**Background**

We sell garden machines under our own name through DIY chains. The chains review every supplier once a year and send back whatever a customer calls faulty. We need a robotic lawn mower for small private gardens. It works alone inside a buried boundary wire and returns to a charging station that we already supply. We plan for 30,000 a year.

**Goals**

- Keep a lawn of up to 260 m² mown, going over it twice a week.
- Cut at least 140 mm wide, at heights that the owner sets by hand, from 25 to 50 mm or more.
- Climb slopes of 30%.
- Mow for 1 hour on a charge at a mean draw of 30 W.
- Let a standing user start and stop it from above.
- Let the owner or a shop change blades and battery with hand tools, without taking off the upper covers.

**Constraints**

- At most 500 mm long, 420 mm wide and 250 mm high, and at most 9 kg.
- The system voltage is 18 V. The station has two live pins, 90 mm apart and 105 mm above the ground, and gives 21 V and 1.2 A. The mower pushes itself onto them.
- The boundary wire carries the station's present signal.
- It stays outdoors from spring to autumn, in rain, sun and wet clippings, at up to 40 °C.
- It must meet IEC 60335-2-107. The blades must stand still within 2 seconds of the stop control being pressed or the machine being lifted, and feet and hands must be kept away from them.
- It meets roots, stones and garden walls every day and must carry on afterwards.

---

**What the lawn asks for**

I size the drives for the full 9 kg. On a 30% slope the weight pulls back with 88 N × 0.287 = 25 N. I take a fifth of the weight as rolling resistance in grass, another 18 N. With wheels of 163 mm that is 43 N × 0.0815 m = 3.5 N m, or 1.8 N m for each of two driven wheels. For roots and edges I let three times the whole weight, 265 N, land on one wheel.

Two driven wheels steer by their difference in speed, so the front needs only casters. One caster in the middle would be simpler, but it sweeps 49.5 mm round its stem, and at x = 263 it would run into the blade circle. Two casters, 104 mm to each side, clear that circle by 17 mm. They also give me lift sensing: each stem drops 6 mm when the nose is raised, and a magnet on it moves away from a Hall sensor.

**A light cutter that can be stopped**

A rigid bar would cut well, but it hits a stone with its full inertia. I choose three thin blades that swing on a disc. Their pivots lie at 55 mm and their tips reach 80 mm, for a 160 mm cut. At 2,900 rpm the tips run at 24 m/s, and each 2.4 g blade pulls on its pivot with only 14 N.

The motor gives 0.12 N m, which is 36 W, and drives the disc directly. A belt would have to rise and fall with the disc. Taking 0.0003 kg m² for disc, blades and rotor, braking at rated torque takes 304 × 0.0003 / 0.12 = 0.8 s.

The stop button opens two switches. Each clears its own latch, and each latch holds one of two transistors in series in the supply of all three motors, so one failed transistor can't keep them running.

**Changing the height without moving the station's pins**

Lifting the chassis on its wheels would set the height, but it would also carry the charging contacts away from the pins at 105 mm. So only the cutter moves. Its motor stands in a 65 mm cup that slides in a collar of the chassis. Two pins on the cup ride between the helical ramps of a drum and its cap, and a dial turns the drum through 140° for 35 mm of travel.

The ramps climb at about 20°, too steep to hold by friction alone, so a spring clicks into 36 flutes, one for each 2.5 mm. At the lowest setting the cup is still guided over 34 mm. With 0.12 mm of play a side, the blade tips can tilt by about 0.6 mm. Drum and cap are acetal, because they slide on glass-filled polypropylene.

**Where the wheel motors can go**

A motor in line with each wheel would be the shortest drive, but it would lie where I want the battery, low between the wheels. I move the motors 78 mm away, forward and slightly up, into the gap between battery and height drum. A train of 22, 19 and 44 teeth bridges the distance and halves the speed.

The gearmotor gives 1.4 N m at 84 rpm. The wheel gets 1.4 × 2 × 0.9 = 2.5 N m at 42 rpm, against 1.8 needed, and runs at 0.36 m/s. At the 4.5 N m peak the teeth carry 4.5 / 0.033 = 136 N, about 30 MPa at their roots, where common sintered steels bear about 150 in fatigue.

The wheel sits 26 mm outside the middle of its outer bearing. The 265 N shock bends the 10 mm shaft at 265 × 26 / 98 = 70 MPa, or 265 × 46 / 98 = 124 MPa at the wheel's outer edge, under the 190 MPa yield of stainless 303. A splined steel hub in the moulded wheel spreads the peak torque to about 1.5 MPa on the plastic.

**Rain outside, fingers outside**

One outer shell could be the seal as well, but every colour joint would then have to be watertight. I seal a tub with a plain inner cover instead, with a lipped silicone gasket and thirteen screws. The coloured skin is mainly a raincoat. The shell is fixed. A floating shell would sense bumps directly, but it needs flexible mounts, so I read collisions from motor current and an accelerometer.

The skin can't be one moulding: the nose leans back by nearly 30 mm toward its foot and would lock in a mould that opens upward. The nose is drawn forward, the side panels sideways and the top upward.

The plates of the side guards stand 64 mm outside the blade tips. In front, a comb lets grass through gaps of about 9 to 22 mm. Without the last fin at each corner, about 45 mm would be open there, and a child's hand would fit through. With it, the widest gap is √(16.5² + 13.4²) = 21 mm, at the fin's foot. A hand would also fit through 60 mm between comb and side guard, and a guard drawn straight forward would hit the turning caster. So the skids at the comb's ends run back outside the casters, to within √(7.6² + 14.1²) = 16 mm of the guards. Fin and skid clear the caster's sweep by about 2 and 7 mm. Behind the nose, each charging leaf gives a little and then lies on a backstop of the tub, which takes the push of docking.

**Making 30,000 a year**

Large parts are injection moulded: PP-GF30 for tub, inner cover and guards, ASA for skins in the sun, PA6-GF30 for gear housings and disc. They get about a degree of draft on most main walls, and mostly ribs thinner than the walls. The bearing seats are bored after moulding. Gears are sintered, blades and contacts stamped, shafts turned. Battery, motors, bearings, shaft seals and switches are bought. One mould for each part should keep up: at a minute a shot, even the 120,000 caster wheel halves take 2,000 hours a year.

The main board lies across the rear, and a narrow board with the two boundary coils across the front. The blade motor's lead has a loop for the travel and passes the drum cap through a 172° slot. Keypad and contacts have sealed plugs with five and three poles, so they can't be swapped.

Main switch, vent, finished wheel drives and casters go onto the tub first, then drum, cutter and boards. Inner cover, wheels and side guards follow. The top is built aside and screwed on from below, and comb, disc and battery come last.

**Check against the brief**

- Lawn of 260 m²: to be tested. 0.16 m × 0.36 m/s gives 207 m² an hour. If random driving needs three passes, that is 3.8 hours of mowing, or about 10 with charging, twice a week.
- Cutting width: met, 160 mm for 140. Height: met, 20 to 55 mm for 25 to 50.
- 30% slope: met for torque with both wheels pulling. In a turn one wheel may need the whole 3.5 N m, above its rated 2.5 but under its peak of 4.5. Grip on wet grass is to be tested, once the load on the drive wheels is worked out: the 43 N are half the whole weight. There is no brake; shorted windings only slow a rolling mower, so gear friction has to hold it. I can't count on that untried: before release each gearmotor must be shown to hold the whole 25 N × 0.0815 m = 2.0 N m at its wheel without current, since the mower may stop in a turn, or get a brake that does, for which room behind the motors is still to be found.
- One hour at 30 W: met with a full new pack, 18 V × 2.0 Ah / 30 W = 1.2 h. How soon age and the charging diode's voltage drop take a sixth of that is to be worked out. At full rated load of all motors it would be under half an hour.
- Station: met, contacts at 90 and 105 mm. A charge takes at least 2.0 / 1.2 = 1.7 h. Pushing onto the pins and picking up the boundary signal are to be tested.
- Size: met, about 440 × 380 × 222 mm within 500 × 420 × 250. Mass: met on an estimate of 8 kg for 9, to be weighed.
- Start and stop from above: met, with keypad and stop button on top.
- Two-second stop: not met for a slow lift of the tail, otherwise to be tested. Lifting only the tail leaves the casters loaded, so that case rests on the accelerometer. It must allow the 17° of a 30% slope, and a slow lift that far has the rear axle 0.24 m × 0.287 = 69 mm up with the blades turning, or nearly twice that if the mower faced uphill. The drive wheels need lift sensors too, and for those a sprung mount that keeps the motors sealed to the tub. Until then IEC 60335-2-107 isn't met.
- Hands and feet away from the blades: to be tested with the standard's probes. The gaps are at most 22 mm in the comb and 16 mm between comb and side guards, but 22 to 35 mm stay open above the ground.
- Rain, sun, wet clippings and 40 °C: to be tested, above all the blade motor, which sheds about 9 W inside a plastic cup. Its winding temperature must be worked out first.
- Roots, stones and walls: shaft and gears have margin. Caster stems and comb have yet to be calculated for a blow from ahead. Sensing soft bumps is to be tested. Many screw bosses have sharp roots, which may crack and must be rounded before the moulds are cut.
- Service: met. Blades need one 3 mm hex key. The battery hatch has eight screws, the price of an even seal.

One trade-off stays: the guards and wheels outside the blades leave about 110 mm of uncut grass along a wall. I still have to ask the buyer whether that strip may be left to a trimmer.

I haven't yet put the rear lift sensors into the model that follows, nor shown that the gearmotors hold on a slope, and I won't release it without both.

design.py (build123d, millimetres) builds the pieces and their assembly, and ends with product, the parts list, where each made piece names the folder of its shop programs. Its other words: bodies: what moves as one, the first standing still; joins: how the copies of a body hold; joints: a tree, each at 0 in the pose drawn; stops: copies that meet at the end of a range; couples: gears, screws, belts and cables; followers: pushed along until they touch; rolls: how it runs on the floor; springs: their two ends; cables: drawn only; order: each copy with the way it comes from, and how far; show: about six seconds of the product at work; along: threaded on before the wire is fixed; bends: pressed aside as the other moves; yearly: how many are made in a year; spec: the ratings, loads, sizes and flows of such a product; turn: leaves its place by turning; drives: what moves each axis; tools: tool points with their payload. Part 1 of 4:

FILE: design.py
"""X forward, y to the left, z up; origin on the floor under the rear axle."""

import math
from functools import cache

from build123d import *


CUT, KEEP = Mode.SUBTRACT, Mode.INTERSECT
SIDES = (-1, 1)  # right, left
RIGHT = Plane.XZ  # its z runs out to the right side
AHEAD = Plane.YZ  # its z runs forward

# ---- moulding and screws
WALL = 3.0
DRAFT = 1.0
FINE = 0.6  # draft of ribs, bosses and bores
SHUT_OFF = 4  # draft of a window's sides, where steel shuts on steel
CORNER, ROOT = 1.6, 1.2  # radii of inside corners: between walls, and at the roots of ribs
GAP = 0.25  # half a seam between two covers
BOSS, PILOT, CLEAR = 7.6, 2.7, 3.9  # for thread-forming screws 3.5
SMALL_BOSS, SMALL_PILOT, SMALL_CLEAR = 6.0, 2.3, 3.2  # for thread-forming screws 2.9

# ---- skin
SKIN = 3.5  # of the decks, measured upright
# x, then the ridge's y and z, the depth of the step inside the ridge, and the shoulder's fall 90 further out
DECK_ROWS = [(-105, 101, 186, 2.5, 21), (-45, 105, 197, 2.5, 22), (15, 108, 202.5, 3.5, 26), (75, 110.5, 203, 4, 29), (135, 111, 198, 4, 32),
             (195, 109.5, 187, 3, 36), (255, 106, 170, 2.5, 45), (315, 101.5, 145.5, 2.5, 57), (375, 98, 114, 2.5, 78)]
STEP_WIDTH, SHOULDER_WIDTH, SHOULDER_SLOPE, SHOULDER_BLEND = 13, 90, 0.06, 5
PANEL_INSIDE = 2.5  # the rounds inside a side panel, behind its shoulder and its bevel
# plan of the walls at three heights: a spline's control points from the nose's edge round to the middle of the tail
WALL_ROWS = {30: [(325.5, 100), (321, 128), (307, 173), (255, 186), (110, 194), (-10, 185), (-70, 176), (-91, 158), (-97, 90), (-98, 0)],
             120: [(356.5, 100), (350, 125), (338, 160), (275, 172), (130, 193), (-10, 180), (-58, 171), (-78, 151), (-86, 90), (-87, 0)],
             210: [(384, 100), (376, 120), (360, 140), (295, 150), (130, 183), (-10, 171), (-50, 163), (-64, 147), (-73, 90), (-74, 0)]}
NOSE_SETBACK, NOSE_BOW, NOSE_HALF = 2.8, 2.0, 102
CROWN_ROWS = [(-60, 197), (-20, 210), (20, 216), (60, 216.8), (100, 215), (140, 210.5), (180, 203.5), (220, 193.5), (260, 181)]  # the plateau's middle: x, z
CROWN_HALF, CROWN_FALL = 100, 6
# the plateau's flank from tail to nose: foot x, y and top x, y
FLANK_ROWS = [(-48, 0, -40, 0), (-47, 45, -39, 42), (-38, 64, -33, 56), (0, 70, 0, 58), (55, 73, 55, 61), (115, 74, 115, 63), (175, 74.5, 172, 62.5),
              (226, 73.5, 207, 60.5), (250, 69.5, 220, 57), (258, 55, 226, 46), (261, 0, 229, 0)]
FLANK_Z, FLANK_FALL = (188, 227), -0.1
TRIM_FROM, TRIM_SLANT, TRIM_DEEP, TRIM_PROUD = 109, 9, 1.5, 0.4
TRIM_BREAK, TRIM_FRONT = 0.8, 260  # the chamfer of its two acute edges; its front ends flat, with room for the gate's vestige
SEAM = [(-100, 126), (-30, 131), (50, 137.5), (130, 140), (210, 138.5), (270, 134), (308, 129.5)]  # between top shell and side panel
SEAM_CORNER, SEAM_FRONT = [(321, 128), (328, NOSE_HALF)], 333
TAIL_FOOT, SKIRT_FOOT = 173, 40
HEM = [(-110, 174), (-60, 175), (-41, 170), (-26, 169.5), (114, 131.5), (117, 125), (145, 116, 25), (210, SKIRT_FOOT), (400, SKIRT_FOOT)]  # the side panel's lower edge: x, z
BEVEL, BEVEL_Y, BEVEL_WIDTH = [(113, 124, 3), (144, 113.5, 22), (214, 31), (113, 31)], (180.5, 192), 16  # the facet along the front of the wheel arch
CHIN_X, CHIN_RAKE, CHIN_SWEEP = 327, 0.4, 0.25  # the facet under each front corner: at the skirt's foot beside the nose, and its slopes upward and outward
PLINTH = [(-49, 51, 4), (31, 47, 9)]  # the stop button's frame
PLINTH_TOP, PLINTH_SLOPE, PLINTH_EDGE = 214.8, 4.6, 1.5  # height at x = 0; degrees; radius
LID_PLAN = [(82.5, 58.5, 1), (118, 58.5, 4), (130, 54, 6), (217, 52, 4)]
LID_BOW, LID_PLAY = 2, 0.5
GRIP_FOOT, GRIP_TOP, GRIP_Z, GRIP_LIP = [(85.5, 28, 1), (120, 19, 11)], [(86, 14, 1), (107, 13, 6)], (211, 222.3), 2.3
KEY_PLAN, KEY_FLOOR, KEY_THICK = [(32, 38, 2), (80, 33, 7)], 214.9, 1.0
KEYS = [(x, y) for x in (49, 64.5) for y in (-20, 0, 20)]
KEY_FACE, KEY_WINDOW, KEY_LAMP = (9, 17), (9, 15), 5.2  # each key has a lamp beside its switch
KEY_RISE = 0.7
KEY_HOLLOW, KEY_SKIN, KEY_PIP = (7.8, 15), 0.6, 3  # each key is hollow, and its skin bends round the pip
BUTTON_PLAN, BUTTON_RISE, BUTTON_BEVEL = [(-39.5, 43, 4), (8, 42, 4)], 7.2, 3.5
DOCK_RIM, DOCK_FLOOR, DOCK_X = [(67, 117, 4), (61, 91, 5)], [(58, 112.5, 3), (56, 97.5, 3)], 340  # the docking recess: y, z
DOCK_PIN_Y, DOCK_PIN_Z, DOCK_HOLE = 45, 105, (20, 11)
ARCH = [(62, 67, 5), (79, 36, 0)]  # over the comb: y, z
BROW, BROW_PROUD = [(60, 71.5, 3), (64, 64, 0)], 1.6  # the lip along the arch's top: y, z
HINGE_X, HINGE_Z, HINGE_PIN, HINGE_ARM, LID_OPEN = 207, 189.5, 5, (5, 47.4), 90
CATCH_X, CATCH_Z, CATCH_SEAT, MAGNET_D, MAGNET_H = 123, 204.5, 202.05, 6, 3  # the lid's magnet holds on a screw's head
PANEL_SCREWS, PANEL_BOSS = [(-10, 126.5), (110, 133.5), (250, 130)], 14  # the bosses end this far under the deck
PANEL_RIBS = [(40, 156, 190, 171), (185, 95, 175, 171), (232, 48, 160, 166)]  # x, from z, to z, inner edge
NOSE_SCREW = (324.5, 78, 113)
BUMPER_Z, BUMPER_NOSE_Y, BUMPER_SIDE_X = 68, 83.5, 275  # the screws that hold the feet of nose and side panels to the comb
TAB_WIDTH, TAB_THICK, TAB_ROOT, TAB_WEB, TAB_END = 14, 3.2, 25, 10, 7  # a tab is this thick TAB_ROOT from its screw, and ends TAB_END past it
TAB_HALF = TAB_THICK / 2 - TAB_ROOT * math.tan(math.radians(FINE))
TRIM_SCREWS, TRIM_BOSS = [(150, 68.6), (243, 35)], 11
SHELL_SCREWS = [(-72.2, 95, 180), (165, 133.5, 90), (319.5, 64, 0)]  # x, y, the way that the lug points
SHELL_SEATS = [(-4.2, 1), (21, 25), (-4.2, 1)]  # under and over each, from the tub's flange
SHELL_RIBS = [(15, 66, 187), (75, 70, 186), (165, 78, 174), (215, 76, 163), (290, -1, 143)]  # x, from y, lower edge
KEY_BOARD, KEY_BOARD_Z, KEY_SCREWS = (35, 77.5, 28), 201.9, [(39, 23), (73, 10)]
KEY_BOX, KEY_BOX_WALL, KEY_BOX_FOOT = [(12.5, 33, 6), (81, 33, 6)], 2.4, 198.4  # the sealed room of the keypad board
KEY_COVER_Z, KEY_COVER_SCREWS, KEY_FOAM = 197, [(24, 38), (68, 38)], 2  # the foam is squeezed to 1.4
GROMMET_AT, GROMMET_HOLE, LEAD_D = (27, 12), 16, 4.5  # the hole passes the lead's plug, and the grommet grips its round sheath
STOP_TRAVEL, STOP_GUIDE, STOP_SWITCH = 3, (-15, 35), (-15, 12.5)
STOP_SEAT, STOP_SEAT_Z = [(-29.5, 27, 12), (-0.5, 27, 12)], 190  # the switches' bodies and terminals are inside the sealed tub
SPRING_FOOT, SPRING_TOP, SPRING_D, SPRING_WIRE, GUIDE_END = 196, 215, 7.4, 0.7, 184
CONTACT_X, CONTACT_Y, CONTACT_PEG = 329, 25, 6.5
CONTACT_THICK, CONTACT_WIDE, CONTACT_FOOT, CONTACT_LEAF, CONTACT_BEND, CONTACT_RADIUS = 0.4, 10, (-11, 7), 26.5, 18, 2
BACKSTOP_Y, BACKSTOP_Z, BACKSTOP_WALL, BACKSTOP_LEAD = (38, 52), (99, 122), 2.4, 1.2  # on the tub, behind each contact
BACKSTOP_GAP, BACKSTOP_SLANT = 0.5, 12  # from the leaf at its inner edge; degrees

# ---- chassis
SEAM_Z, SEAM_SLOPE = 160, -0.13  # the flange between tub and inner cover, at x = 0
TUB_PLAN, TUB_TOP = [(-63, 96, 14), (119, 96, 4), (119, 122, 6), (310, 122, 30)], 175
TUB_WALL, REAR_FLOOR, FRONT_FLOOR, FLOOR_STEP, RECESS_R, REAR_GUARD_Z = 3.5, 46, 77.5, 92, 93, 35
FLOOR_Z = FRONT_FLOOR + TUB_WALL
CHEEK, CHEEK_Y = [(67, 47), (69, 35.5, 9), (123, 35.5), (124, 79), (FLOOR_STEP - 3, 79), (FLOOR_STEP - 3, 47)], 92  # beside the blades: x, z
CHEEK_TEETH, TOOTH_WIDE, TOOTH_FOOT = (78, 82, 86, 90), 2.2, 33.5
RIM_PLAN, RIM_HIGH = [(-63.5, 122, 16), (310, 122, 30)], 3
FLANGE_PLAN = [(-70.2, 156.2, 18), (-38, 159, 0), (-38, 125, 0), (108, 125, 0), (108, 146.8, 0), (284, 146.8, 0), (316, 117, 8)]
FLANGE_THICK = (4.2, 2.4)  # in the middle and at the sides
FENDER, FENDER_FOOT, FENDER_ARCH = [(-58, 84), (-70, 118, 20), (-70, 156, 18), (-48, 157.9), (-48, 84)], 132, 86
APRON, APRON_Y, APRON_THICK = [(120, 82.5), (279, 82.5), (283.5, 150), (114.5, 150), (114.5, 113), (118, 94)], 145, 3.5  # its rear edge is upright above the drive
APRON_WINDOW = (140, 150, 84.5, 92.5)
GASKET_LEG, GASKET_CAP, GASKET_SQUEEZE = 2, 4.2, 1.0
GASKET_BACK, GASKET_LIP = 1.5, [(-3.5, -1), (-1, 0)]  # the lip's root and its tip: from, to, outward from the tongue's outer face
COVER_LIFT = RIM_HIGH + GASKET_CAP - GASKET_SQUEEZE
EARS = [(-70.5, 45, 180), (-45, 130, 90), (62, 130, 90), (140, 130, 90), (217, 130, 90), (307, 119, 45), (318, 0, 0)]  # x, y, the way that the ear points
EAR_SEAT, EAR_THICK, LIP = COVER_LIFT - 0.7, 4.8, (GASKET_LEG + 0.3, GASKET_LEG + 2.6)
DOME_PLAN, DOME_Z = [(85, 66, 14), (225, 66, 14)], 175.5
LEAD_SOCKETS, LEAD_SEAT, LEAD_HOLE = [(55, 84, 167), (183, -86, 150)], 24, 10.2  # panel sockets M8 for the keypad's lead and the contacts'
COVER_RIBS, COVER_RIB_Y, COVER_RIB_HIGH = (-40, 25, 100, 155, 210, 245, 288), (62, 106), 6  # across and along
DRAINS, DRAIN_WIDE = (31, 101), 6  # gaps in the cross ribs, by which rain runs off the cover's front
BAY, BAY_Z, BAY_HOLE = [(-35, 63, 8), (45, 63, 8)], 100.5, (-14, -25)
BAY_RIBS = [(-20, 61, -20, 92.5), (5, 61, 5, 92.5), (30, 61, 30, 92.5), (-33, 20, -59.5, 20), (-33, 52, -59.5, 52)]
HATCH, HATCH_Z, HATCH_SCREWS = [(-50, 78, 14), (60, 78, 14)], 41, [(-44, 32), (-20, 72), (30, 72), (54, 32)]
HATCH_FOAM = 3  # squeezed to 2
PACK, PACK_Z, PACK_SOCKET = (66, 108, 46), 48, 6
BAY_X = (BAY[0][0] + BAY[1][0]) / 2
SWITCH_AT, VENT_AT = (-62, 117), (62, 117)  # y, z in the rear wall
COMB_X, SKID_Y, SKID_THICK = 317, 162, 4
BUMPER_SEATS = (COMB_X + 0.05, SKID_Y + SKID_THICK / 2 + 0.05)  # where the bosses of nose and side panel end: x, y
COMB_PLAN = [(330, 57, 3), (322, 62, 3), (322, 104, 10), (316, 130, 10), (300, 163, 14), (284, BUMPER_SEATS[1], 0), (224, BUMPER_SEATS[1], 1), (224, 158, 3), (286, 140, 10)]
COMB_WALL, COMB_FOOT, COMB_SCREWS = [(COMB_X, 100, 30), (311.5, 128, 30), (297, 159, 12), (282, 163, 0)], 44, [(298, 40), (292, 95)]
COMB_FINS = [(y, 312, 329.5, 22) for y in (10.5, 31.5, 52.5)] + [(77, 313, 321.6, 28), (90, 313, 321.6, 28), (102, 313.4, 321.6, 28), (114, 312.6, 319, 27), (127, 309.6, 315.7, 26), (146, 294.5, 305.5, 26)]  # y, from x, to x, foot
SKID, SKID_Z = ((225.5, SKID_Y), (285, SKID_Y)), 28
GUARD = [(92, 32.5), (218, 32.5), (224, 82.3), (120, 82.3), (118, 65, 6), (98, 54, 10), (93, 44, 10)]
GUARD_Y, GUARD_THICK, GUARD_FOOT, GUARD_SCREWS = 143.8, 2.5, (92.2, 205, 166), [(180, 92), (202, 92)]
GUARD_RETURN, GUARD_INNER = [(92.6, 35, 0), (93.4, 44, 10), (98.4, 53.7, 10), (118.3, 64.7, 6), (119.6, 76.5, 0)], 100  # its rear edge turns in to the tub

# ---- wheel drives; their z runs outward from the gear housing's back
WHEEL_R, RIM_R, WHEEL_Y, WHEEL_HALF, LUGS, WHEEL_POSE = 81.5, 73.5, 149, 20, 12, -19.5
LUG_ROOT, LUG_TIP, LUG_CORE, LUG_CORE_R = 9, 6, 3.2, 77
WHEEL_FACE = [(0, 24.3, 0), (9, 24, 120), (16.7, 23.2, 0), (24.8, 25.6, 0), (46, 24.5, 300), (65, 22.4, 0)]  # the wheel cover: r, z, blend
SNAP_R, SNAP_Z, SNAP_HALF, SNAP_WAYS = 70.8, 7.5, 6, (45, 135, 225, 315)
SKIRT_R, SKIRT_Z, HOOK_THICK, HOOK_SLIT = RIM_R - 3.35, 12, 1.6, 1.5  # of the wheel cover; the slit in degrees
DRIVE_Y, DRIVE_TILT = 97, 14.5
MODULE, PINION_TEETH, IDLER_TEETH, GEAR_TEETH, BACKLASH = 1.5, 22, 19, 44, 0.15
IDLER_X = MODULE * (GEAR_TEETH + IDLER_TEETH) / 2
MOTOR_X = IDLER_X + MODULE * (IDLER_TEETH + PINION_TEETH) / 2
CASE_R, CASE_DEEP, CASE_WALL, CASE_LID_R = (39, 31.5), 22, 2.5, (45, 35)
CASE_SCREW_R, CASE_EAR_R, CASE_EAR_ANGLE, CASE_EAR_D, CASE_RIB = (40.5, 27.5), (44, 37), 36.5, 13, 1.6
BEARING_D, BEARING_OD, BEARING_W, SEAL_OD, SEAL_W, SEAL_Z = 10, 26, 8, 22, 7, 31.5  # bearing 6000; seal 10 x 22 x 7
PRESS = 0.08  # interference in plastics
BEARING_SEAT = BEARING_OD - PRESS
FLOATING_SEAT, END_FLOAT = BEARING_OD + 0.02, 0.4  # the inner bearing slides in its seat, and stands clear of the floor
GEAR_Z, GEAR_WIDE, GEAR_SEAT, GEAR_FLATS, IDLER_PIN = 12, 9, 12, 10.4, 6
HUB_FROM, HUB_TO, HUB_FLATS, SHAFT_END, SHAFT_THREAD = 42, 58, 8, 71, 6
SHAFT_FLATS = HUB_FLATS - 0.15  # the play takes up the scatter of the milled flats and the sintered pocket
HUB_LIP, HUB_END, HUB_BOSS_R, HUB_MOUTH = 2, 2.5, 12.8, 15  # the steel hub has an end wall for the nut, and the wheel laps over both its faces
SPLINES, SPLINE_R = 12, (8.5, 10.2)
MOTOR_D, GEARBOX_L, MOTOR_L, HALL_L, MOTOR_PILOT, MOTOR_PCD = 36, 32, 42, 6, 22, 28
MOTOR_SHAFT, MOTOR_FLAT, MOTOR_FLAT_FROM, MOTOR_SHAFT_L, MOTOR_PAD = 8, 7, 5, 20, 50
PINION_Z, PINION_HUB = GEAR_Z - 0.5, 14  # the hub stops on the end of the shaft's flat

# ---- casters; their origin is on the floor under the stem
CASTER_X, CASTER_Y, CASTER_R, CASTER_HALF, TRAIL, CASTER_POSE, CASTER_DROP = 263, 104, 27.5, 17, 22, 37, 6
FORK = [(-31.5, 18, 8.6), (-18.4, 18, 8.6), (11, 42, 6), (11, 63, 4), (-27, 63, 8)]
FORK_IN, FORK_OUT, FORK_EYE, FORK_ROOF, FORK_TOP = 18, 21.5, 24.5, 59, 71
STEM_D, STEM_HEAD, STEM_HEAD_H, STEM_TOP, STEM_GROOVE = 7.75, 13, 1.6, 112, 6  # it drops freely in bushes of 8, even in seats that are moulded 0.1 small
TOWER_D, TOWER_Z, BUSH_OD, BUSH_L = 15.4, (FORK_TOP + 1, 102), 10, 7.5
CLIP_Z, CLIP_SLOT, CLIP_THICK = TOWER_Z[1] + 1 + CASTER_DROP, 0.75, 0.7  # groove for E-clip DIN 6799 6
CAP_Z, CAP_EAR, CAP_BOSS = (92, 119), 17, 13.5
CAP_SEAL, CAP_GROOVE = 14.5, (18.2, 2.8)  # O-ring 14.5 x 2, stretched on the tower, and its groove: across, deep

# ---- cutter and height adjuster
CUTTER_X, CUT_HEIGHT, CUT_LOW, CUT_HIGH, RISE = 160, 45, 20, 55, 0.25  # RISE: mm for each degree of the dial
DIAL_HALF = (CUT_HIGH - CUT_LOW) / RISE / 2
DIAL_POSE = (CUT_HEIGHT - CUT_LOW) / RISE - DIAL_HALF
CUP_Z, CUP_R, CUP_HIGH, CUP_PIN_Z, CUP_PIN, CUP_PIN_R = 19, 32.5, 82, 63, 6, 40.5  # CUP_Z and the heights that follow count from the blades
COLLAR_R, COLLAR_TOP = (32.95, 36.7), 141
GUIDES, GUIDE_R, GUIDE_WIDE = 6, CUP_R + 0.12, 3  # parallel ribs in the drafted collar
WIPER_D, WIPER_OD, WIPER_CASE, WIPER_HIGH, WIPER_TOP = 65, 75, 7, 10, 86.5  # wiper ring 65 x 75 x 7/10
COLLAR_FOOT_R, COLLAR_FOOT_TOP = WIPER_OD / 2 + WALL, WIPER_TOP + 2.5
DRUM_R, DRUM_HIGH, DRUM_FLANGE, DRUM_FLOAT = (37, 40.8), 77, 55, 0.4
DRUM_STEP = (COLLAR_FOOT_R + 0.6, COLLAR_FOOT_TOP + 0.5 - FLOOR_Z)  # r, z of the recess over the collar's foot
CAP_R, FLUTES, FLUTE_D, FLUTE_DEEP, CAP_HEX, CAP_SLOT = 51.8, 36, 6, 1.3, 14, (17, 27)
RING_R, RING_Z, RING_SCREW_R = (52.6, 59), 92, 64.5
DETENT_ANGLE, DETENT_THICK, DETENT_WIDE, DETENT_BEND, DETENT_BACK, DETENT_HIGH, DETENT_TIP = 120, 0.5, 10, 2, 7, 30, 14.7
DIAL_D, DIAL_HIGH, DIAL_STEM, DIAL_HEX = 58, 16, 20, 17
COUPLING_Z, COUPLING_D, COUPLING_HIGH = 161.5, 24, (8, 10.8)
SHIELD_R, SHIELD_DROP, SHIELD_MOUTH = (70, 86), 14, (64, 75)  # its skirt is open in front, so that the grass meets the blades upright: r, degrees to each side
SHIELD_EDGE_R = 85  # its skirt ends in an upright land
SPINDLE_D, SPINDLE_L, SPINDLE_PCD, SPINDLE_SHAFT, SPINDLE_FLAT, SPINDLE_END = 56, 50, 42, 8, 7.4, 12
SPINDLE_SEAL, SPINDLE_CORD, SPINDLE_GROOVE = 50, 1.5, (24.5, 26.6, 1.1)  # O-ring 50 x 1.5 under the motor's face, and its groove: from r, to r, deep
HUB_Z, HUB_HEX, HUB_THICK, HUB_SPIGOT, HUB_SPIGOT_H, HUB_PCD = 9, 27, 9.5, 10, 2.5, 20
HUB_FLOOR, HUB_HOLE, PLATE_BORE = CUP_Z + WALL - SPINDLE_END - HUB_Z, 4.5, 9  # the end screw draws the floor of the hub's bore onto the shaft
DISC_R, PIVOT_R, PLATE_D, PLATE_THICK, PLATE_HOLE = 63, 55, 32, 1.5, 4.5
BLADE_L, BLADE_W, BLADE_T, BLADE_EYE, BLADE_HOLE, BLADE_CORNER, BLADE_BEVEL = 35, 18, 0.6, 10.5, 6.3, 5, 20
SHOULDER_D, SHOULDER_H, BLADE_HEAD, BLADE_HEAD_H, BLADE_THREAD_L, BLADE_KEY, BLADE_SOCKET, BLADE_NECK = 6, 1.2, 9.5, 3, 7, 3, 2.2, (3.0, 1.0)

# ---- boards
BOARD = 1.6
MAIN_SIZE, MAIN_AT, MAIN_HOLES = (86, 170), (10, 0, 128), [(-36, 52), (26, 52)]
MAIN_SOCKETS = {"battery": (-36, -25), "switch": (-36, -70), "charge": (2, -79), "right lift": (37, -72), "right motor": (37, -30), "blade motor": (37, 0),
                "left motor": (37, 30), "front": (37, 66), "left lift": (22, 79), "stop": (8, 79), "keypad": (-6, 79)}
FRONT_SIZE, FRONT_AT, FRONT_HOLES, FRONT_SOCKET = (20, 176), (293, 0, 103), [(0, 0), (0, 62)], (-5, 20)
LIFT_PLAN, LIFT_PEG, LIFT_SOCKET = (-7, 7, -6, 28), (0, 5.5), (0, 23)
KEY_SOCKET, KEY_HIGH = (41.6, -9), 9.5  # tact switch 6 x 6

# ---- small things
FLAT_SEAL, PAD_PLAN, PAD_THICK = 1.5, (-25, 25, -25, 25, 4), 4  # closed-cell EPDM foam; the drives' seals are squeezed to 1, the pad to 3
SWITCH_FREE, SWITCH_TRAVEL, SWITCH_THREAD, SWITCH_TAGS = 9, 3.5, 12, 18  # sealed plunger switch M12
SWITCH_PUSH = 2.5  # with the stop button at its stop; the switch opens at 1
LID_STOP, DETENT_HEEL, PEG_HOLE, DRIVE_SEAL = (207.5, 40), 5.5, 2.2, (MOTOR_PAD - 1, MOTOR_D + 1)


# ---- shapes that many pieces share
def polar(radius, angle, centre=(0, 0)):
    return (centre[0] + radius * math.cos(math.radians(angle)), centre[1] + radius * math.sin(math.radians(angle)))


def tan(angle):
    return math.tan(math.radians(angle))


def both(half):
    """The whole of an outline that is symmetric about the x axis."""
    return [*half, *((x, -y, *rest) for x, y, *rest in reversed(half) if y)]


def across(half):
    """The whole of an outline that is symmetric about its second axis."""
    return [*half, *((-x, *rest) for x, *rest in reversed(half))]


def pairs(spots):
    return [(x, side * y, *rest) for x, y, *rest in spots for side in (SIDES if y else (1,))]


def oblong(x0, x1, y0, y1, radius=0):
    return [(x0, y0, radius), (x1, y0, radius), (x1, y1, radius), (x0, y1, radius)]


def grown(corners, by):
    """An outline with every side moved outward."""
    spots = [Vector(*c[:2]) for c in corners]
    way = math.copysign(1, sum(a.cross(b).Z for a, b in zip(spots, spots[1:] + spots[:1])))
    out = []
    for k, corner in enumerate(corners):
        into, onward = (spots[k] - spots[k - 1]).normalized(), (spots[(k + 1) % len(spots)] - spots[k]).normalized()
        spot = spots[k] + Vector(into.Y + onward.Y, -into.X - onward.X) * (way * by / (1 + into.dot(onward)))
        radius = corner[2] if len(corner) > 2 else 0
        out.append((spot.X, spot.Y, radius and max(radius + by * math.copysign(1, way * into.cross(onward).Z), 0.5)))
    return out


def loop(corners, z=0):
    """A closed wire through corners (x, y, radius)."""
    spots, edges, ends = [Vector(c[0], c[1], z) for c in corners], [], []
    for k, (spot, corner) in enumerate(zip(spots, corners)):
        back, ahead = (spots[k - 1] - spot).normalized(), (spots[(k + 1) % len(spots)] - spot).normalized()
        radius, half = corner[2] if len(corner) > 2 else 0, math.radians(back.get_angle(ahead)) / 2
        reach = radius / math.tan(half)
        ends.append((spot + back * reach, radius and spot + (back + ahead).normalized() * (radius / math.sin(half) - radius), spot + ahead * reach))
    for k, (start, middle, end) in enumerate(ends):
        edges += [Edge.make_three_point_arc(start, middle, end)] if middle else []
        edges.append(Edge.make_line(end, ends[(k + 1) % len(ends)][0]))
    return Wire(edges)


def drawn(face, z0, z1, draft, on):
    """A face that lies flat, drawn from z0 to z1 and narrowing by its draft."""
    solid = Solid.extrude_taper(face, (0, 0, abs(z1 - z0)), draft) if draft else Solid.extrude(face, (0, 0, abs(z1 - z0)))
    return on.location * Location((0, 0, z0), (180 * (z1 < z0), 0, 0)) * solid


def prism(corners, z0, z1, draft=0.0, on=Plane.XY):
    """An outline at z0 drawn to z1."""
    corners = [(x, -y if z1 < z0 else y, *rest) for x, y, *rest in corners]
    area = sum(a[0] * b[1] - a[1] * b[0] for a, b in zip(corners, corners[1:] + corners[:1]))
    return drawn(Face(loop(corners if area > 0 else corners[::-1])), z0, z1, draft, on)


def blend(levels, on=Plane.XY):
    """A ruled solid through outlines: [(corners, z), ...]."""
    return on.location * Solid.make_loft([loop(corners, z) for corners, z in levels], ruled=True)


def post(x, y, z0, z1, d, draft=FINE, on=Plane.XY):
    """A boss or a core pin, d across at z0, narrowing to z1."""
    base, high = Plane((x, y, z0), x_dir=(1, 0, 0), z_dir=(0, 0, z1 - z0)), abs(z1 - z0)
    return on.location * (Solid.make_cone(d / 2, d / 2 - high * tan(draft), high, base) if draft else Solid.make_cylinder(d / 2, high, base))


def pin(x, y, z0, z1, d, on=Plane.XY):
    return post(x, y, z0, z1, d, 0, on)


def rib(a, b, z0, z1, thick=2.0, on=Plane.XY):
    """A wall from a to b, thick at its root z0."""
    side = Vector(a[1] - b[1], b[0] - a[0]).normalized() * (thick / 2)
    return prism([(p[0] + k * side.X, p[1] + k * side.Y) for p, k in ((a, -1), (b, -1), (b, 1), (a, 1))], z0, z1, FINE, on)


def block(x0, x1, y0, y1, z0, z1):
    return Solid.make_box(x1 - x0, y1 - y0, z1 - z0, Plane((x0, y0, z0)))


def turned(profile):
    """A solid of revolution about z from corners (r, z, radius)."""
    return Solid.revolve(Face(Plane.XZ.location * loop(profile)), 360, Axis.Z)


def hexagon(flats, turn=0):
    return [polar(flats / math.sqrt(3), turn + 60 * k) for k in range(6)]


def ring_of(count, radius, start=0, centre=(0, 0)):
    return [polar(radius, start + 360 * k / count, centre) for k in range(count)]


def sunk(solid, by):
    return Location((0, 0, -by)) * solid


def flipped(solid):
    return solid.mirror(Plane.XZ)


def under(z, slope, x=0):
    """All that lies under a plane through (x, z) that rises forward by slope."""
    return prism([(-200, -50), (500, -50), (500, z + (500 - x) * slope), (-200, z - (200 + x) * slope)], -260, 260, on=RIGHT)


def height(solid, x, y):
    """How high a body's top lies over a spot."""
    return max(point.Z for point, _ in solid.find_intersection_points(Axis((x, y, 0), (0, 0, 1))))


def sector(r0, r1, half, middle=0):
    """Part of a ring, as a face."""
    spots = lambda r: [polar(r, middle + a) for a in (-half, 0, half)]
    inner, outer = spots(r0), spots(r1)
    return Face(Wire([Edge.make_three_point_arc(*outer), Edge.make_line(outer[2], inner[2]), Edge.make_three_point_arc(*inner[::-1]), Edge.make_line(inner[0], outer[0])]))


def sharp_edges(solid, inside=True, least=45):
    """The inside corners of a solid, or its outside edges, at which the faces turn by least degrees or more."""
    meeting, found = {}, ShapeList()
    for face in solid.faces():
        for edge in face.edges():
            meeting.setdefault(edge, []).append(face)
    for edge, faces in meeting.items():
        a, b = faces[0].normal_at(edge @ 0.5), faces[-1].normal_at(edge @ 0.5)
        if a.get_angle(b) >= least and ((a.cross(b).dot(edge % 0.5) < 0) == inside):
            found.append(edge)
    return found


def rounded(solid, radius, end=-1):
    """A solid with the edges of its top face rounded, or with end 0 those of its bottom face."""
    return solid.fillet(radius, solid.faces().sort_by(Axis.Z)[end].edges())


def keyed(d, flats, z0, z1, count=2):
    """A round seat with one flat or two, which face x."""
    return pin(0, 0, z0, z1, d) & (block(-flats / 2, flats / 2, -d, d, z0, z1) if count == 2 else block(-d, flats - d / 2, -d, d, z0, z1))


# ---- the skin: smooth bodies from which the covers are cut
@cache
def deck():
    """All under the deck: a shallow crown, a step up to each ridge, and shoulders that roll off to the sides."""
    sections = []
    for x, y, z, step, fall in DECK_ROWS:
        inner, far, edges = y - STEP_WIDTH, y + SHOULDER_WIDTH, []
        for s in SIDES:
            edges += [Edge.make_line((x, s * inner, z - step), (x, s * y, z)), Edge.make_line((x, s * far, z - fall), (x, s * far, 10)),
                      Edge.make_bezier((x, s * y, z), (x, s * (y + far) / 2, z - SHOULDER_SLOPE * SHOULDER_WIDTH / 2), (x, s * far, z - fall))]
        sections.append(Wire([Edge.make_bezier((x, -inner, z - step), (x, 0, z + step - 1), (x, inner, z - step)), Edge.make_line((x, -far, 10), (x, far, 10)), *edges]))
    return Solid.make_loft(sections)


@cache
def walls(inset=0.0):
    """All inside the walls, which lean back under the nose and flare out at the sides."""
    sections = []
    for z, row in WALL_ROWS.items():
        front = row[0][0] - NOSE_SETBACK
        half = grown(both([(front + 2 * NOSE_BOW, 0), (front, row[0][1] - STEP_WIDTH), *row]), -inset)[:len(row) + 2]
        knots = [0, 0, *range(len(row) - 1), len(row) - 2, len(row) - 2]
        edges = [Edge.make_bezier((half[1][0], -half[1][1], z), (half[0][0], 0, z), (*half[1][:2], z))]
        for s in SIDES:
            spots = [(x, s * y, z) for x, y, _ in half[1:]]
            edges += [Edge.make_line(*spots[:2]), Edge.make_bspline([*spots[1:-1], (spots[-1][0], 0, z)], knots, 2)]
        sections.append(Wire(edges))
    return Solid.make_loft(sections)


@cache
def crown():
    """All under the plateau's top."""
    return Solid.make_loft([Wire([Edge.make_bezier((x, -CROWN_HALF, z - CROWN_FALL), (x, 0, z + CROWN_FALL), (x, CROWN_HALF, z - CROWN_FALL)),
                                  *Wire.make_polygon([(x, CROWN_HALF, z - CROWN_FALL), (x, CROWN_HALF, 140), (x, -CROWN_HALF, 140), (x, -CROWN_HALF, z - CROWN_FALL)], close=False).edges()]) for x, z in CROWN_ROWS])


@cache
def flank_lines():
    return [(Vector(x0, y0, height(deck(), x0, y0)), Vector(x1, y1, height(crown(), x1, y1))) for x0, y0, x1, y1 in FLANK_ROWS]


def flank_wire(spots):
    """A closed spline through one point of each of the flank's lines, and their mirror images."""
    steps = [0]
    for a, b in zip(FLANK_ROWS, FLANK_ROWS[1:]):
        steps.append(steps[-1] + math.dist(a[:2], b[:2]))
    steps += [2 * steps[-1] - s for s in steps[-2::-1]]
    return Wire([Edge.make_spline([*spots, *(Vector(p.X, -p.Y, p.Z) for p in spots[-2:0:-1])], periodic=True, parameters=steps)])


@cache
def flank():
    """The cone of the plateau's flank, between two planes that fall forward."""
    meet = lambda a, b, z: a + (b - a) * ((z + FLANK_FALL * a.X - a.Z) / ((b - a).Z - FLANK_FALL * (b - a).X))
    return Solid.make_loft([flank_wire([meet(a, b, z) for a, b in flank_lines()]) for z in FLANK_Z], ruled=True)


def plinth(inset=0.0):
    frame = (prism(grown(both(PLINTH), -inset), 190, 230, 3) & under(PLINTH_TOP - inset, tan(PLINTH_SLOPE))).solid()
    return frame if inset else frame.fillet(PLINTH_EDGE, frame.faces().sort_by(Axis.Z)[-1].edges())


@cache
def roof(inset=0.0):
    """Deck, plateau and plinth as one body, rounded at the plinth's foot; with an inset, the room under them."""
    plateau = sunk(flank(), 1.5 * inset) & sunk(crown(), inset)
    body = sunk(deck(), inset).fuse(plinth(inset)).solid()
    return (body if inset else body.fillet(ROOT, sharp_edges(body))).fuse(plateau)


def hull():
    """All that the top shell's skin encloses."""
    return roof() & walls().fuse(block(-60, 262, -82, 82, 200, 240))


def shell_room():
    """The room under the top shell's skin, rounded along the tail and under plateau and plinth."""
    body, plateau = (sunk(deck(), SKIN) & walls(SKIN) & block(-120, 400, -142, 142, 0, 250)).solid(), (sunk(flank(), 1.5 * SKIN) & sunk(crown(), SKIN)).solid()
    tail = sharp_edges(body, inside=False).filter_by_position(Axis.X, -100, -60).filter_by_position(Axis.Z, TAIL_FOOT, 210)
    return body.fillet(CORNER, tail).fuse(rounded(plateau, CORNER)).fuse(rounded(plinth(SKIN), ROOT))


def shell_plan(grow=0.0, z0=20, z1=240):
    """The top shell's outline, seen from above."""
    seam, (knee, end) = [(x, y + grow) for x, y in SEAM], [(x + grow, y + g) for (x, y), g in zip(SEAM_CORNER, (grow, 0))]
    edges = [Edge.make_bezier((end[0], -end[1]), (2 * (SEAM_FRONT + grow) - end[0], 0), end), Edge.make_line(seam[0], (seam[0][0], -seam[0][1]))]
    for s in SIDES:
        edges += [Edge.make_spline([(x, s * y, 0) for x, y in seam]), Edge.make_bezier(*((x, s * y) for x, y in (seam[-1], knee, end)))]
    return Location((0, 0, z0)) * Solid.extrude(Face(Wire(edges)), (0, 0, z1 - z0))


def trim_plan(grow=0.0):
    """The U that the trim covers on the flank, seen from above."""
    def ring(end):
        spots = [Vector(line[end].X, line[end].Y, 150) + Vector((line[1 - end] - line[end]).X, (line[1 - end] - line[end]).Y).normalized() * (0.9 - grow) for line in flank_lines()]
        return Solid.extrude(Face(flank_wire(spots)), (0, 0, 80))
    slant = TRIM_SLANT / (FLANK_ROWS[5][1] - FLANK_ROWS[5][3])
    start = lambda y: (TRIM_FROM - grow + (FLANK_ROWS[5][1] - y) * slant, y)
    return (ring(0) - ring(1)) & prism(both([start(50), start(90), (280, 90)]), 140, 240)


def lid_plan(grow=0.0, swing=0.0):
    *rear, (x, y, r) = LID_PLAN
    return grown(both([*rear, (x + swing, y, r), (x + swing + LID_BOW, 0, 600)]), grow)


def hem():
    """All above the right side panel's lower edge."""
    outline = lambda lift: [*((x, z + lift, *r) for x, z, *r in HEM), (HEM[-1][0], 240), (HEM[0][0], 240)]
    return blend([(outline(-1.25), 90), (outline(-1.25), 110), (outline(0.2), 195)], RIGHT)


def bevel(inset=0.0):
    return blend([(BEVEL, BEVEL_Y[0] - inset), (grown(BEVEL, BEVEL_WIDTH), BEVEL_Y[1] - inset)], RIGHT)


def chin(inset=0.0):
    """All ahead of the facet under the right panel's front corner."""
    plane = Plane((CHIN_X, -NOSE_HALF, SKIRT_FOOT), x_dir=(CHIN_SWEEP, 1, 0), z_dir=(1, -CHIN_SWEEP, -CHIN_RAKE))
    return prism(oblong(-90, 20, -70, 70), -inset, 20, on=plane)


def shoulder_blend(body, widest, tightening, overlap):
    """What the round between the right panel's shoulder and its wall takes off a body; it tightens toward nose and tail."""
    edge = body.edges().sort_by(lambda edge: edge.center().Y - edge.center().Z)[0]
    faces, sections = [face for face in body.faces() if edge in face.edges()], []
    for spot in edge.positions([k / 70 for k in range(71)]):
        a, b = (face.normal_at(spot) for face in faces)
        radius = widest * (1 - tightening * ((edge.center().Y - spot.Y) / (edge.center().Y + NOSE_HALF)) ** 2)
        centre = spot - (a + b) * ((radius - overlap) / (1 + a.dot(b)))
        start, middle, end = (centre + out.normalized() * radius for out in (a, a + b, b))
        sections.append(Wire([Edge.make_three_point_arc(start, middle, end), *Wire.make_polygon([end, spot + (a + b) * 3, start], close=False).edges()]))
    return Solid.make_loft(sections)


def dock(inset=0.0):
    """The docking recess in the nose."""
    return blend([(grown(across(plan), inset), x - inset) for plan, x in ((DOCK_FLOOR, DOCK_X), (DOCK_RIM, 351), (grown(across(DOCK_RIM), 0.5)[:2], 372))], AHEAD)


def nose_box():
    return prism(across([(NOSE_HALF - GAP, 200), (NOSE_HALF - GAP, SKIRT_FOOT)]), 315, 375, FINE, AHEAD)


def arch():
    return prism(across(ARCH), 375, 310, FINE, AHEAD)


def grip(inset=0.0):
    return blend([(grown(both(GRIP_FOOT), -inset), GRIP_Z[0] - inset), (grown(both(GRIP_TOP), -inset), GRIP_Z[1] - inset)])


def seam(lift=0.0):
    """All under the plane of the tub's flange, lifted."""
    return under(SEAM_Z + lift, SEAM_SLOPE)


def seam_z(x):
    return SEAM_Z + SEAM_SLOPE * x


@cache
def trim_feet():
    """Where the trim's bosses end."""
    return [(x, y, round(height(flank(), x, y)) - TRIM_BOSS) for x, y in pairs(TRIM_SCREWS)]


@cache
def panel_seats():
    """Where the side panels' tabs meet the top shell's bosses."""
    return [(x, y, round(height(deck(), x, y)) - PANEL_BOSS) for x, y in PANEL_SCREWS]


def shell_seats():
    """Where the tub carries the top shell: x, y, the screw's head and the boss's foot."""
    return pairs([(x, y, seam_z(x) + low, seam_z(x) + high) for (x, y, _), (low, high) in zip(SHELL_SCREWS, SHELL_SEATS)])


# ---- covers
def nose_holes():
    x, y, z = NOSE_SCREW
    return [pin(s * y, z, x - 4, 400, CLEAR, AHEAD) for s in SIDES]


def key_plan(x, y, size, radius):
    return oblong(x - size[0] / 2, x + size[0] / 2, y - size[1] / 2, y + size[1] / 2, radius)


def key_box(grow=0.0):
    return grown(both(KEY_BOX), grow)


def hinge_bore():
    return pin(HINGE_X, HINGE_Z, -59.5, 59.5, HINGE_PIN + 0.4, RIGHT)

def make_top_shell():
    half = TAB_WIDTH / 2
    bosses = [*pairs(panel_seats()), *((x, y, z) for x, y, _, z in shell_seats())]
    fittings = [post(x, y, z + 32, z, BOSS + 0.5) for x, y, z in bosses]
    fittings += [rib((x, y - half), (x, y + half), z + TAB_ROOT + 5, z - 5, TAB_THICK + 10 * tan(FINE)) for x, y, z in pairs([NOSE_SCREW])]
    fittings += [rib((x, s * y), (x, s * 126), z + 16, z, 2.2) for x, y, z in SHELL_RIBS for s in SIDES]
    fittings += [post(x, y, 216, KEY_BOARD_Z + BOARD, SMALL_BOSS + 0.3) for x, y in pairs(KEY_SCREWS)]
    fittings += [post(x, y, 216, KEY_COVER_Z, SMALL_BOSS + 0.4) for x, y in pairs(KEY_COVER_SCREWS)]
    fittings += [prism(key_box(), 216, KEY_BOX_FOOT, FINE) - prism(key_box(0.2 - KEY_BOX_WALL), KEY_BOX_FOOT - 1, 217, FINE)]
    fittings += [post(x, y, z + 18, z - 2, SMALL_BOSS + 4.6) for x, y, z in trim_feet()]
    fittings += [rib((HINGE_X - 5.5, s * 56.5), (HINGE_X + 5.5, s * 56.5), 197, HINGE_Z + 0.2, 4) for s in SIDES]  # caps over the lid's pins
    with BuildPart() as shell:
        add(hull() & shell_plan(-GAP))
        add(shell_room().fuse(block(-120, -50, -200, 200, 0, TAIL_FOOT)).cut(*fittings), mode=CUT)
        add(block(-120, 400, -200, 200, 0, 100), mode=CUT)
        add(trim_plan(GAP) - sunk(flank(), TRIM_DEEP), mode=CUT)
        add([prism(lid_plan(LID_PLAY, LID_PLAY), 186, 230), prism(grown(both(BUTTON_PLAN), 0.4), 206, 230), prism(grown(both(KEY_PLAN), GAP), KEY_FLOOR, 230)], mode=CUT)
        add([prism(key_plan(x, y, KEY_WINDOW, 4), 205, 220) for x, y in KEYS], mode=CUT)
        add([post(x, y, z + 20, z, SMALL_BOSS + 0.7) for x, y, z in trim_feet()], mode=CUT)
        add([pin(x, y, z - 3, z + 1, SMALL_CLEAR) for x, y, z in trim_feet()], mode=CUT)
        add([post(x, y, z, height(deck(), x, y) - 2.8, PILOT + 0.1) for x, y, z in bosses], mode=CUT)
        add([pin(x, y, KEY_BOARD_Z, KEY_BOARD_Z + 10.8, SMALL_PILOT) for x, y in pairs(KEY_SCREWS)], mode=CUT)
        add([post(x, y, KEY_COVER_Z, KEY_COVER_Z + 15.5, SMALL_PILOT + 0.15) for x, y in pairs(KEY_COVER_SCREWS)], mode=CUT)
        add(hinge_bore(), mode=CUT)
        add(nose_holes(), mode=CUT)
    return shell.part


def tab_holes():
    return [pin(x, -y, z - 5, 240, CLEAR) for x, y, z in panel_seats()]


@cache
def make_right_panel():
    """Three tabs hold its top edge and a boss its foot; the shelf inside its front corner passes a bump on to the comb."""
    half, level, seat = TAB_WIDTH / 2, FRONT_FLOOR - WALL / 2, BUMPER_SEATS[1]
    tabs = [rib((x - half, z - TAB_HALF), (x + half, z - TAB_HALF), y + 60, y - TAB_END, 2 * TAB_HALF + 120 * tan(FINE), RIGHT) for x, y, z in panel_seats()]
    tabs += [rib((x + s * (half - 0.8), z - TAB_WEB), (x + s * (half - 0.8), z - 0.8), y + 60, y - 4.5, 3, RIGHT) for x, y, z in panel_seats() for s in SIDES]
    ribs = [rib((x, z0), (x, z1), 192, y, 2, RIGHT) for x, z0, z1, y in PANEL_RIBS]
    ribs += [rib((286, level), (345, level), 178, 112, 2.8, RIGHT) - prism(both([(x + 0.4, y + 0.4, r) for x, y, r in COMB_PLAN[2:6]]), 70, 80)]
    ribs += [post(BUMPER_SIDE_X, BUMPER_Z, 180, seat, BOSS + 0.3, on=RIGHT)]
    body, room = (deck() & walls()).solid(), (sunk(deck(), SKIN) & walls(WALL)).solid()
    with BuildPart() as panel:
        add(body & hem())
        add([shell_plan(GAP, 100).cut(*tabs), block(-200, 400, -NOSE_HALF - GAP, 220, 0, 250), bevel(), chin()], mode=CUT)
        add(room.cut(shoulder_blend(room, PANEL_INSIDE, 0, 0.05)).cut(chin(WALL)).cut(bevel(3.4), *tabs, *ribs), mode=CUT)
        add([shoulder_blend(body, SHOULDER_BLEND, 0.7, 0.1), *tab_holes(), post(BUMPER_SIDE_X, BUMPER_Z, seat, seat + 11.4, PILOT + 0.1, on=RIGHT)], mode=CUT)
        fillet(sharp_edges(panel.part).filter_by_position(Axis.X, 280, 400).filter_by_position(Axis.Z, level - 2, level + 2), ROOT)  # the shelf's root
        creases = sharp_edges(panel.part, least=30).filter_by_position(Axis.Y, -BEVEL_Y[1], -BEVEL_Y[0] - 2).filter_by_position(Axis.Z, 60, 140)
        fillet(creases.filter_by(lambda edge: edge.length > 5), PANEL_INSIDE)  # behind the bevel
    return panel.part


def make_left_panel():
    with BuildPart() as panel:
        add(flipped(make_right_panel()))
    return panel.part


def make_nose():
    x, y, z = NOSE_SCREW
    bosses = [post(s * y, z, 362, x + TAB_HALF, BOSS + 0.8, on=AHEAD) for s in SIDES]
    for s in SIDES:
        bosses += [post(s * CONTACT_Y, DOCK_PIN_Z, DOCK_X, CONTACT_X, SMALL_BOSS + 0.4, on=AHEAD), post(s * (CONTACT_Y - CONTACT_PEG), DOCK_PIN_Z, DOCK_X, CONTACT_X, 3.6, on=AHEAD),
                   pin(s * (CONTACT_Y - CONTACT_PEG), DOCK_PIN_Z, DOCK_X, CONTACT_X - 1.5, 2, AHEAD)]
    wide, high = (size / 2 for size in DOCK_HOLE)
    level, seat, shelf = FRONT_FLOOR - WALL / 2, BUMPER_SEATS[0], BACKSTOP_Y[0] - 2
    feet = [post(s * BUMPER_NOSE_Y, BUMPER_Z, 340, seat, BOSS + 0.5, on=AHEAD) for s in SIDES]
    feet += [rib((-shelf, level), (shelf, level), 343, COMB_PLAN[0][0] + 0.4, 2, AHEAD)]  # it goes down between the tub's backstops, and passes a bump on to the comb
    room = (sunk(deck(), SKIN) & walls(WALL) & block(300, 400, -110, 110, 20, 200)).solid()
    room = room.fillet(CORNER, sharp_edges(room, inside=False).filter_by_position(Axis.X, 345, 400).filter_by_position(Axis.Z, 110, 130)).cut(dock(WALL))
    lower = block(300, 400, -110, 110, 20, DOCK_PIN_Z)
    under_dock = (room & lower).solid()
    under_dock = under_dock.fillet(CORNER, sharp_edges(under_dock, inside=False).filter_by_position(Axis.X, 341, 349).filter_by_position(Axis.Z, 85, 95))
    with BuildPart() as nose:
        add(deck() & walls() & nose_box())
        add(walls(-BROW_PROUD) & prism(across(BROW), 330, 350, FINE, AHEAD))
        add([shell_plan(GAP, 100).cut(*bosses), arch(), dock()], mode=CUT)
        add([hollow.cut(*bosses, *feet) for hollow in (room - lower, under_dock)], mode=CUT)
        add([prism(oblong(s * DOCK_PIN_Y - wide, s * DOCK_PIN_Y + wide, DOCK_PIN_Z - high, DOCK_PIN_Z + high, 2), DOCK_X - 4, DOCK_X + 1, on=AHEAD) for s in SIDES], mode=CUT)
        add([post(s * y, z, x, x + 22, PILOT + 0.1, on=AHEAD) for s in SIDES], mode=CUT)
        add([post(s * BUMPER_NOSE_Y, BUMPER_Z, seat, seat + 16, PILOT + 0.1, on=AHEAD) for s in SIDES], mode=CUT)
        add([pin(s * CONTACT_Y, DOCK_PIN_Z, CONTACT_X, CONTACT_X + 9.7, SMALL_PILOT, AHEAD) for s in SIDES], mode=CUT)
    return nose.part


def make_trim():
    with BuildPart() as trim:
        add(trim_plan() & sunk(flank(), -TRIM_PROUD))
        add(sunk(flank(), TRIM_DEEP - 0.05).cut(*(post(x, y, z + 18, z, SMALL_BOSS) for x, y, z in trim_feet())), mode=CUT)
        chamfer(sharp_edges(trim.part, inside=False, least=110), TRIM_BREAK)
        add(block(TRIM_FRONT, 280, -90, 90, 160, 175), mode=CUT)
        add([post(x, y, z, z + 8.3, SMALL_PILOT + 0.1) for x, y, z in trim_feet()], mode=CUT)
    return trim.part


def lid_window():
    """The opening under the lip of the grip."""
    wide = GRIP_TOP[0][1] - 2.1
    return prism(oblong(LID_PLAN[0][0] - 3, GRIP_FOOT[0][0] + 0.6, -wide, wide), GRIP_Z[1] - GRIP_LIP, 205, -SHUT_OFF)


def make_lid():
    edge, lip, (half, inner) = LID_PLAN[0][0], GRIP_TOP[0], HINGE_ARM
    fittings = [prism(oblong(HINGE_X - half, HINGE_X + half, s * inner, s * 56), 198, HINGE_Z - 3.4, FINE) for s in SIDES] + [post(CATCH_X, 0, 214, CATCH_Z, MAGNET_D + 3.6)]
    with BuildPart() as lid:
        add(crown() & prism(lid_plan(0.2), 180, 230, FINE))
        add(sunk(crown(), SKIN).cut(*fittings), mode=CUT)
        add([grip() - sunk(crown(), 1), block(edge, lip[0] + 2, 2.2 - lip[1], lip[1] - 2.2, GRIP_Z[1] - GRIP_LIP, GRIP_Z[1])])
        add([grip(2.6), lid_window()], mode=CUT)
        add([pin(HINGE_X, HINGE_Z, s * 50, s * 59, HINGE_PIN, RIGHT) for s in SIDES])
        add(pin(CATCH_X, 0, CATCH_Z, CATCH_Z + MAGNET_H, MAGNET_D + 0.15), mode=CUT)
    return lid.part


def plinth_top(lift=0.0):
    return under(PLINTH_TOP + lift, tan(PLINTH_SLOPE))


def button_body(inset=0.0):
    """The button with its bevelled top; with an inset, the room in it."""
    plan, top = both(BUTTON_PLAN), Plane((0, 0, PLINTH_TOP), x_dir=(1, 0, tan(PLINTH_SLOPE)), z_dir=(-tan(PLINTH_SLOPE), 0, 1))
    edge = BUTTON_BEVEL + 0.4 * inset
    return prism(grown(plan, -inset), 204, 230, 1.5) & blend([(grown(plan, 20 - edge), BUTTON_RISE - inset - 20), (grown(plan, -edge), BUTTON_RISE - inset)], top)


def make_stop_button():
    plan, (gx, gy), (sx, sy) = both(BUTTON_PLAN), STOP_GUIDE, STOP_SWITCH
    fittings = [rib(polar(4.2, a, (gx, s * gy)), polar(-4.2, a, (gx, s * gy)), 221, SPRING_TOP, 1.5) for s in SIDES for a in (45, 135)]  # seats of the springs
    fittings += [at(gx, s * gy) * turned([(0, 220), (2.4, 220), (2.05, GUIDE_END + 2), (1.3, GUIDE_END), (0, GUIDE_END)]) for s in SIDES]
    fittings += [post(sx, s * sy, 220, STOP_SEAT_Z + SWITCH_FREE - SWITCH_PUSH + STOP_TRAVEL, 4.2) for s in SIDES]
    with BuildPart() as button:
        add(button_body())
        add(prism(grown(plan, 1.5), 200, 220) & plinth_top(-SKIN))  # flange that holds it under the plinth
        add([plinth_top(-SKIN - 2), button_body(2.5)], mode=CUT)
        add([fitting & plinth_top(BUTTON_RISE - 1) for fitting in fittings])
    return button.part


def key_hollows():
    return [prism(key_plan(x, y, KEY_HOLLOW, 3), 0, KEY_THICK + KEY_RISE - KEY_SKIN, 5) for x, y in KEYS]


def make_key_mat():
    """Smoked, so that each lamp shines through its key."""
    with BuildPart() as mat:
        add(prism(both(KEY_PLAN), 0, KEY_THICK))
        add([prism(key_plan(x, y, KEY_FACE, 2), KEY_THICK, KEY_THICK + KEY_RISE, 30) for x, y in KEYS])
        add(key_hollows(), mode=CUT)
        add([post(x, y, KEY_THICK + KEY_RISE - KEY_SKIN, KEY_BOARD_Z + BOARD + KEY_HIGH + 0.3 - KEY_FLOOR, KEY_PIP, 5) for x, y in KEYS])  # pips over the switches
    return mat.part


def keypad_seal_plans():
    return key_box(0.7), key_box(-KEY_BOX_WALL - 0.9)


def make_keypad_seal():
    outer, inner = keypad_seal_plans()
    with BuildPart() as seal:
        add(prism(outer, 0, KEY_FOAM))
        add(prism(inner, 0, KEY_FOAM), mode=CUT)
    return seal.part


def make_keypad_cover():
    """Its face is on z = 0. The rib under its rim stiffens it and sheds drips; the one on top keeps the seal in place."""
    ears = [prism(oblong(x - 4, x + 4, -y - 4, y + 4, 3.5), 0, -WALL, DRAFT) for x, y in KEY_COVER_SCREWS]
    with BuildPart() as cover:
        add([prism(key_box(0.8), 0, -WALL - 4, DRAFT), *ears])
        add(prism(key_box(-1.2), -WALL - 5, -WALL, DRAFT), mode=CUT)
        add(prism(key_box(-KEY_BOX_WALL - 1), -1, 2.2) - prism(key_box(-KEY_BOX_WALL - 2.6), -2, 3))
        add([pin(*GROMMET_AT, -WALL, 0, GROMMET_HOLE), *(pin(x, y, -WALL, 0, SMALL_CLEAR) for x, y in pairs(KEY_COVER_SCREWS))], mode=CUT)
    return cover.part


def make_contact():
    """A leaf whose tip presses on the nose beside the hole, until the charging station's pin bends it back."""
    (heel, knee), r, t = CONTACT_FOOT, CONTACT_RADIUS, CONTACT_THICK
    with BuildPart() as contact:
        with BuildSketch(Plane.XZ):
            with BuildLine():
                FilletPolyline((heel, t / 2), (knee, t / 2), polar(CONTACT_LEAF, CONTACT_BEND, (knee, t / 2)), radius=r + t / 2)
            trace(line_width=t)
        extrude(amount=CONTACT_WIDE / 2, both=True)
        add([pin(0, 0, -1, 1, SMALL_CLEAR), pin(-CONTACT_PEG, 0, -1, 1, PEG_HOLE)], mode=CUT)
    return contact.part


# ---- chassis
def drive_plane(side):
    return Plane((0, side * DRIVE_Y, WHEEL_R), x_dir=(math.cos(math.radians(DRIVE_TILT)), 0, math.sin(math.radians(DRIVE_TILT))), z_dir=(0, side, 0))


def case_screws():
    return [polar(CASE_SCREW_R[0], a) for a in (86, 138, -138, -86)] + [polar(CASE_SCREW_R[1], a, (MOTOR_X, 0)) for a in (-90, 0, 90)]


def case_ears():
    return [(-CASE_EAR_R[0], 0), *(polar(CASE_EAR_R[1], s * CASE_EAR_ANGLE, (MOTOR_X, 0)) for s in SIDES)]


def rear_wall(y, z):
    """A place on the outside of the tub's rear wall, with z pointing out of it."""
    return Plane((TUB_PLAN[0][0] + (TUB_TOP - z) * tan(DRAFT), y, z), x_dir=(0, 1, 0), z_dir=(-1, 0, -tan(DRAFT)))


def tub_body(inset=0.0):
    """The tub without its fittings; with an inset, the room in it."""
    recess = [post(CUTTER_X, 0, 30, FRONT_FLOOR + inset, 2 * (RECESS_R + inset), DRAFT), prism(oblong(FLOOR_STEP - inset, 400, -200, 200), 30, FRONT_FLOOR + inset, DRAFT)]
    body = prism(grown(both(TUB_PLAN), -inset), TUB_TOP, REAR_FLOOR + inset, DRAFT)
    if not inset:
        r, lean = RECESS_R + TUB_WALL, (REAR_FLOOR - REAR_GUARD_Z) * tan(DRAFT)
        guard = [(0, REAR_GUARD_Z), (r - lean, REAR_GUARD_Z), (r, REAR_FLOOR, CORNER), (r + 2, REAR_FLOOR), (r + 2, REAR_FLOOR + 1), (0, REAR_FLOOR + 1)]
        body += at(CUTTER_X) * turned(guard)  # finger guard behind the blades
    bay = prism(grown(both(BAY), inset - TUB_WALL), REAR_FLOOR - 5, BAY_Z - TUB_WALL + inset, DRAFT)
    return body.cut(*(rounded(hollow, CORNER + inset) for hollow in (*recess, bay)))


def tub_room():
    """The room in the tub, less the ribs that tie the battery's bay to the walls."""
    room = tub_body(TUB_WALL).cut(*(rib((x0, s * y0), (x1, s * y1), REAR_FLOOR + 1, 92, 2.6) for s in SIDES for x0, y0, x1, y1 in BAY_RIBS)).solid()
    return room.fillet(CORNER, sharp_edges(room, inside=False).filter_by(lambda edge: edge.center().Z < TUB_TOP - 1))


def flange_root():
    """The left half of the round between the tub's wall and its flange."""
    half = (prism(both(TUB_PLAN), TUB_TOP, 100, DRAFT).fuse(block(-80, 330, 0, 140, 100, TUB_TOP) - eaves()) & block(-80, 330, 0, 140, 100, TUB_TOP)).solid()
    return half.fillet(CORNER, sharp_edges(half)) & prism(grown(both(TUB_PLAN), CORNER + 0.5), 90, TUB_TOP)


def apron_holes():
    x0, x1, z0, z1 = APRON_WINDOW
    return [prism(oblong(x0, x1, z0, z1), 141, 220, on=RIGHT), *(pin(x, z, 141, 220, CLEAR, RIGHT) for x, z in GUARD_SCREWS)]


def rear_holes():
    return [pin(y, z, -55, -140, d, AHEAD) for (y, z), d in ((SWITCH_AT, 16.4), (VENT_AT, 12.4))]


def cores_from_below():
    """The pilot holes for hatch and comb, the wiper's seat, and the wells for two of the shell's screws."""
    pilots = [pin(x, y, z - 1, z + 11.5, PILOT) for spots, z in ((HATCH_SCREWS, REAR_FLOOR), (COMB_SCREWS, FRONT_FLOOR)) for x, y in pairs(spots)]
    return [*pilots, post(CUTTER_X, 0, FRONT_FLOOR - 1, WIPER_TOP, WIPER_OD - 0.15)] + [post(x, y, seam_z(x) - 6, low, BOSS + 0.2) for x, y, low, _ in shell_seats() if low > seam_z(x)]


def stem_seats():
    """Both bushes of a caster sit in one bore, so that they are in line."""
    return [pin(x, y, *TOWER_Z, BUSH_OD - PRESS) for x, y in pairs([(CASTER_X, CASTER_Y)])]


def ring_screws():
    return ring_of(3, RING_SCREW_R, DETENT_ANGLE, (CUTTER_X, 0))


def eaves():
    """All under the tub's flange, which thins toward the sides."""
    middle, side = (seam_z(-100) - thick for thick in FLANGE_THICK)
    section = Wire.make_polygon([(-100, y, z) for y, z in ((-165, 0), (165, 0), (165, side), (0, middle), (-165, side))])
    return Solid.extrude(Face(section), (450, 0, 450 * SEAM_SLOPE))


def lugs(spots):
    """Lugs for screws, seen from above."""
    lug = prism(oblong(-10, BOSS / 2, -4.5, 4.5, 3.5), 100, 200)
    return [Location((x, y, 0), (0, 0, math.copysign(way, y))) * lug for x, y, way in pairs(spots)]


def backstop():
    """The hollow buttress behind the left charging contact. The station's pin presses the leaf onto it, and it takes the mower's push."""
    (inner, outer), (foot, top) = BACKSTOP_Y, BACKSTOP_Z
    near = CONTACT_X - CONTACT_THICK + (inner - CONTACT_Y - CONTACT_FOOT[1]) * tan(CONTACT_BEND) - BACKSTOP_GAP
    far, root = near + (outer - inner) * tan(BACKSTOP_SLANT), TUB_PLAN[-1][0] - WALL
    plan = lambda x: grown([(x, inner), (near, inner), (far, outer), (x, outer)], (top - DOCK_PIN_Z) * tan(FINE))
    body = (prism(plan(root), top, foot, FINE) & seam()).solid()
    room = prism([(x, y, ROOT) for x, y, _ in grown(plan(root - 2 * WALL), -BACKSTOP_WALL)], foot - 1, top, FINE) & seam(-BACKSTOP_WALL)
    return body.chamfer(BACKSTOP_LEAD, None, body.faces().sort_by(Axis.Z)[-1].edges().sort_by(Axis.X)[-1:]) - room
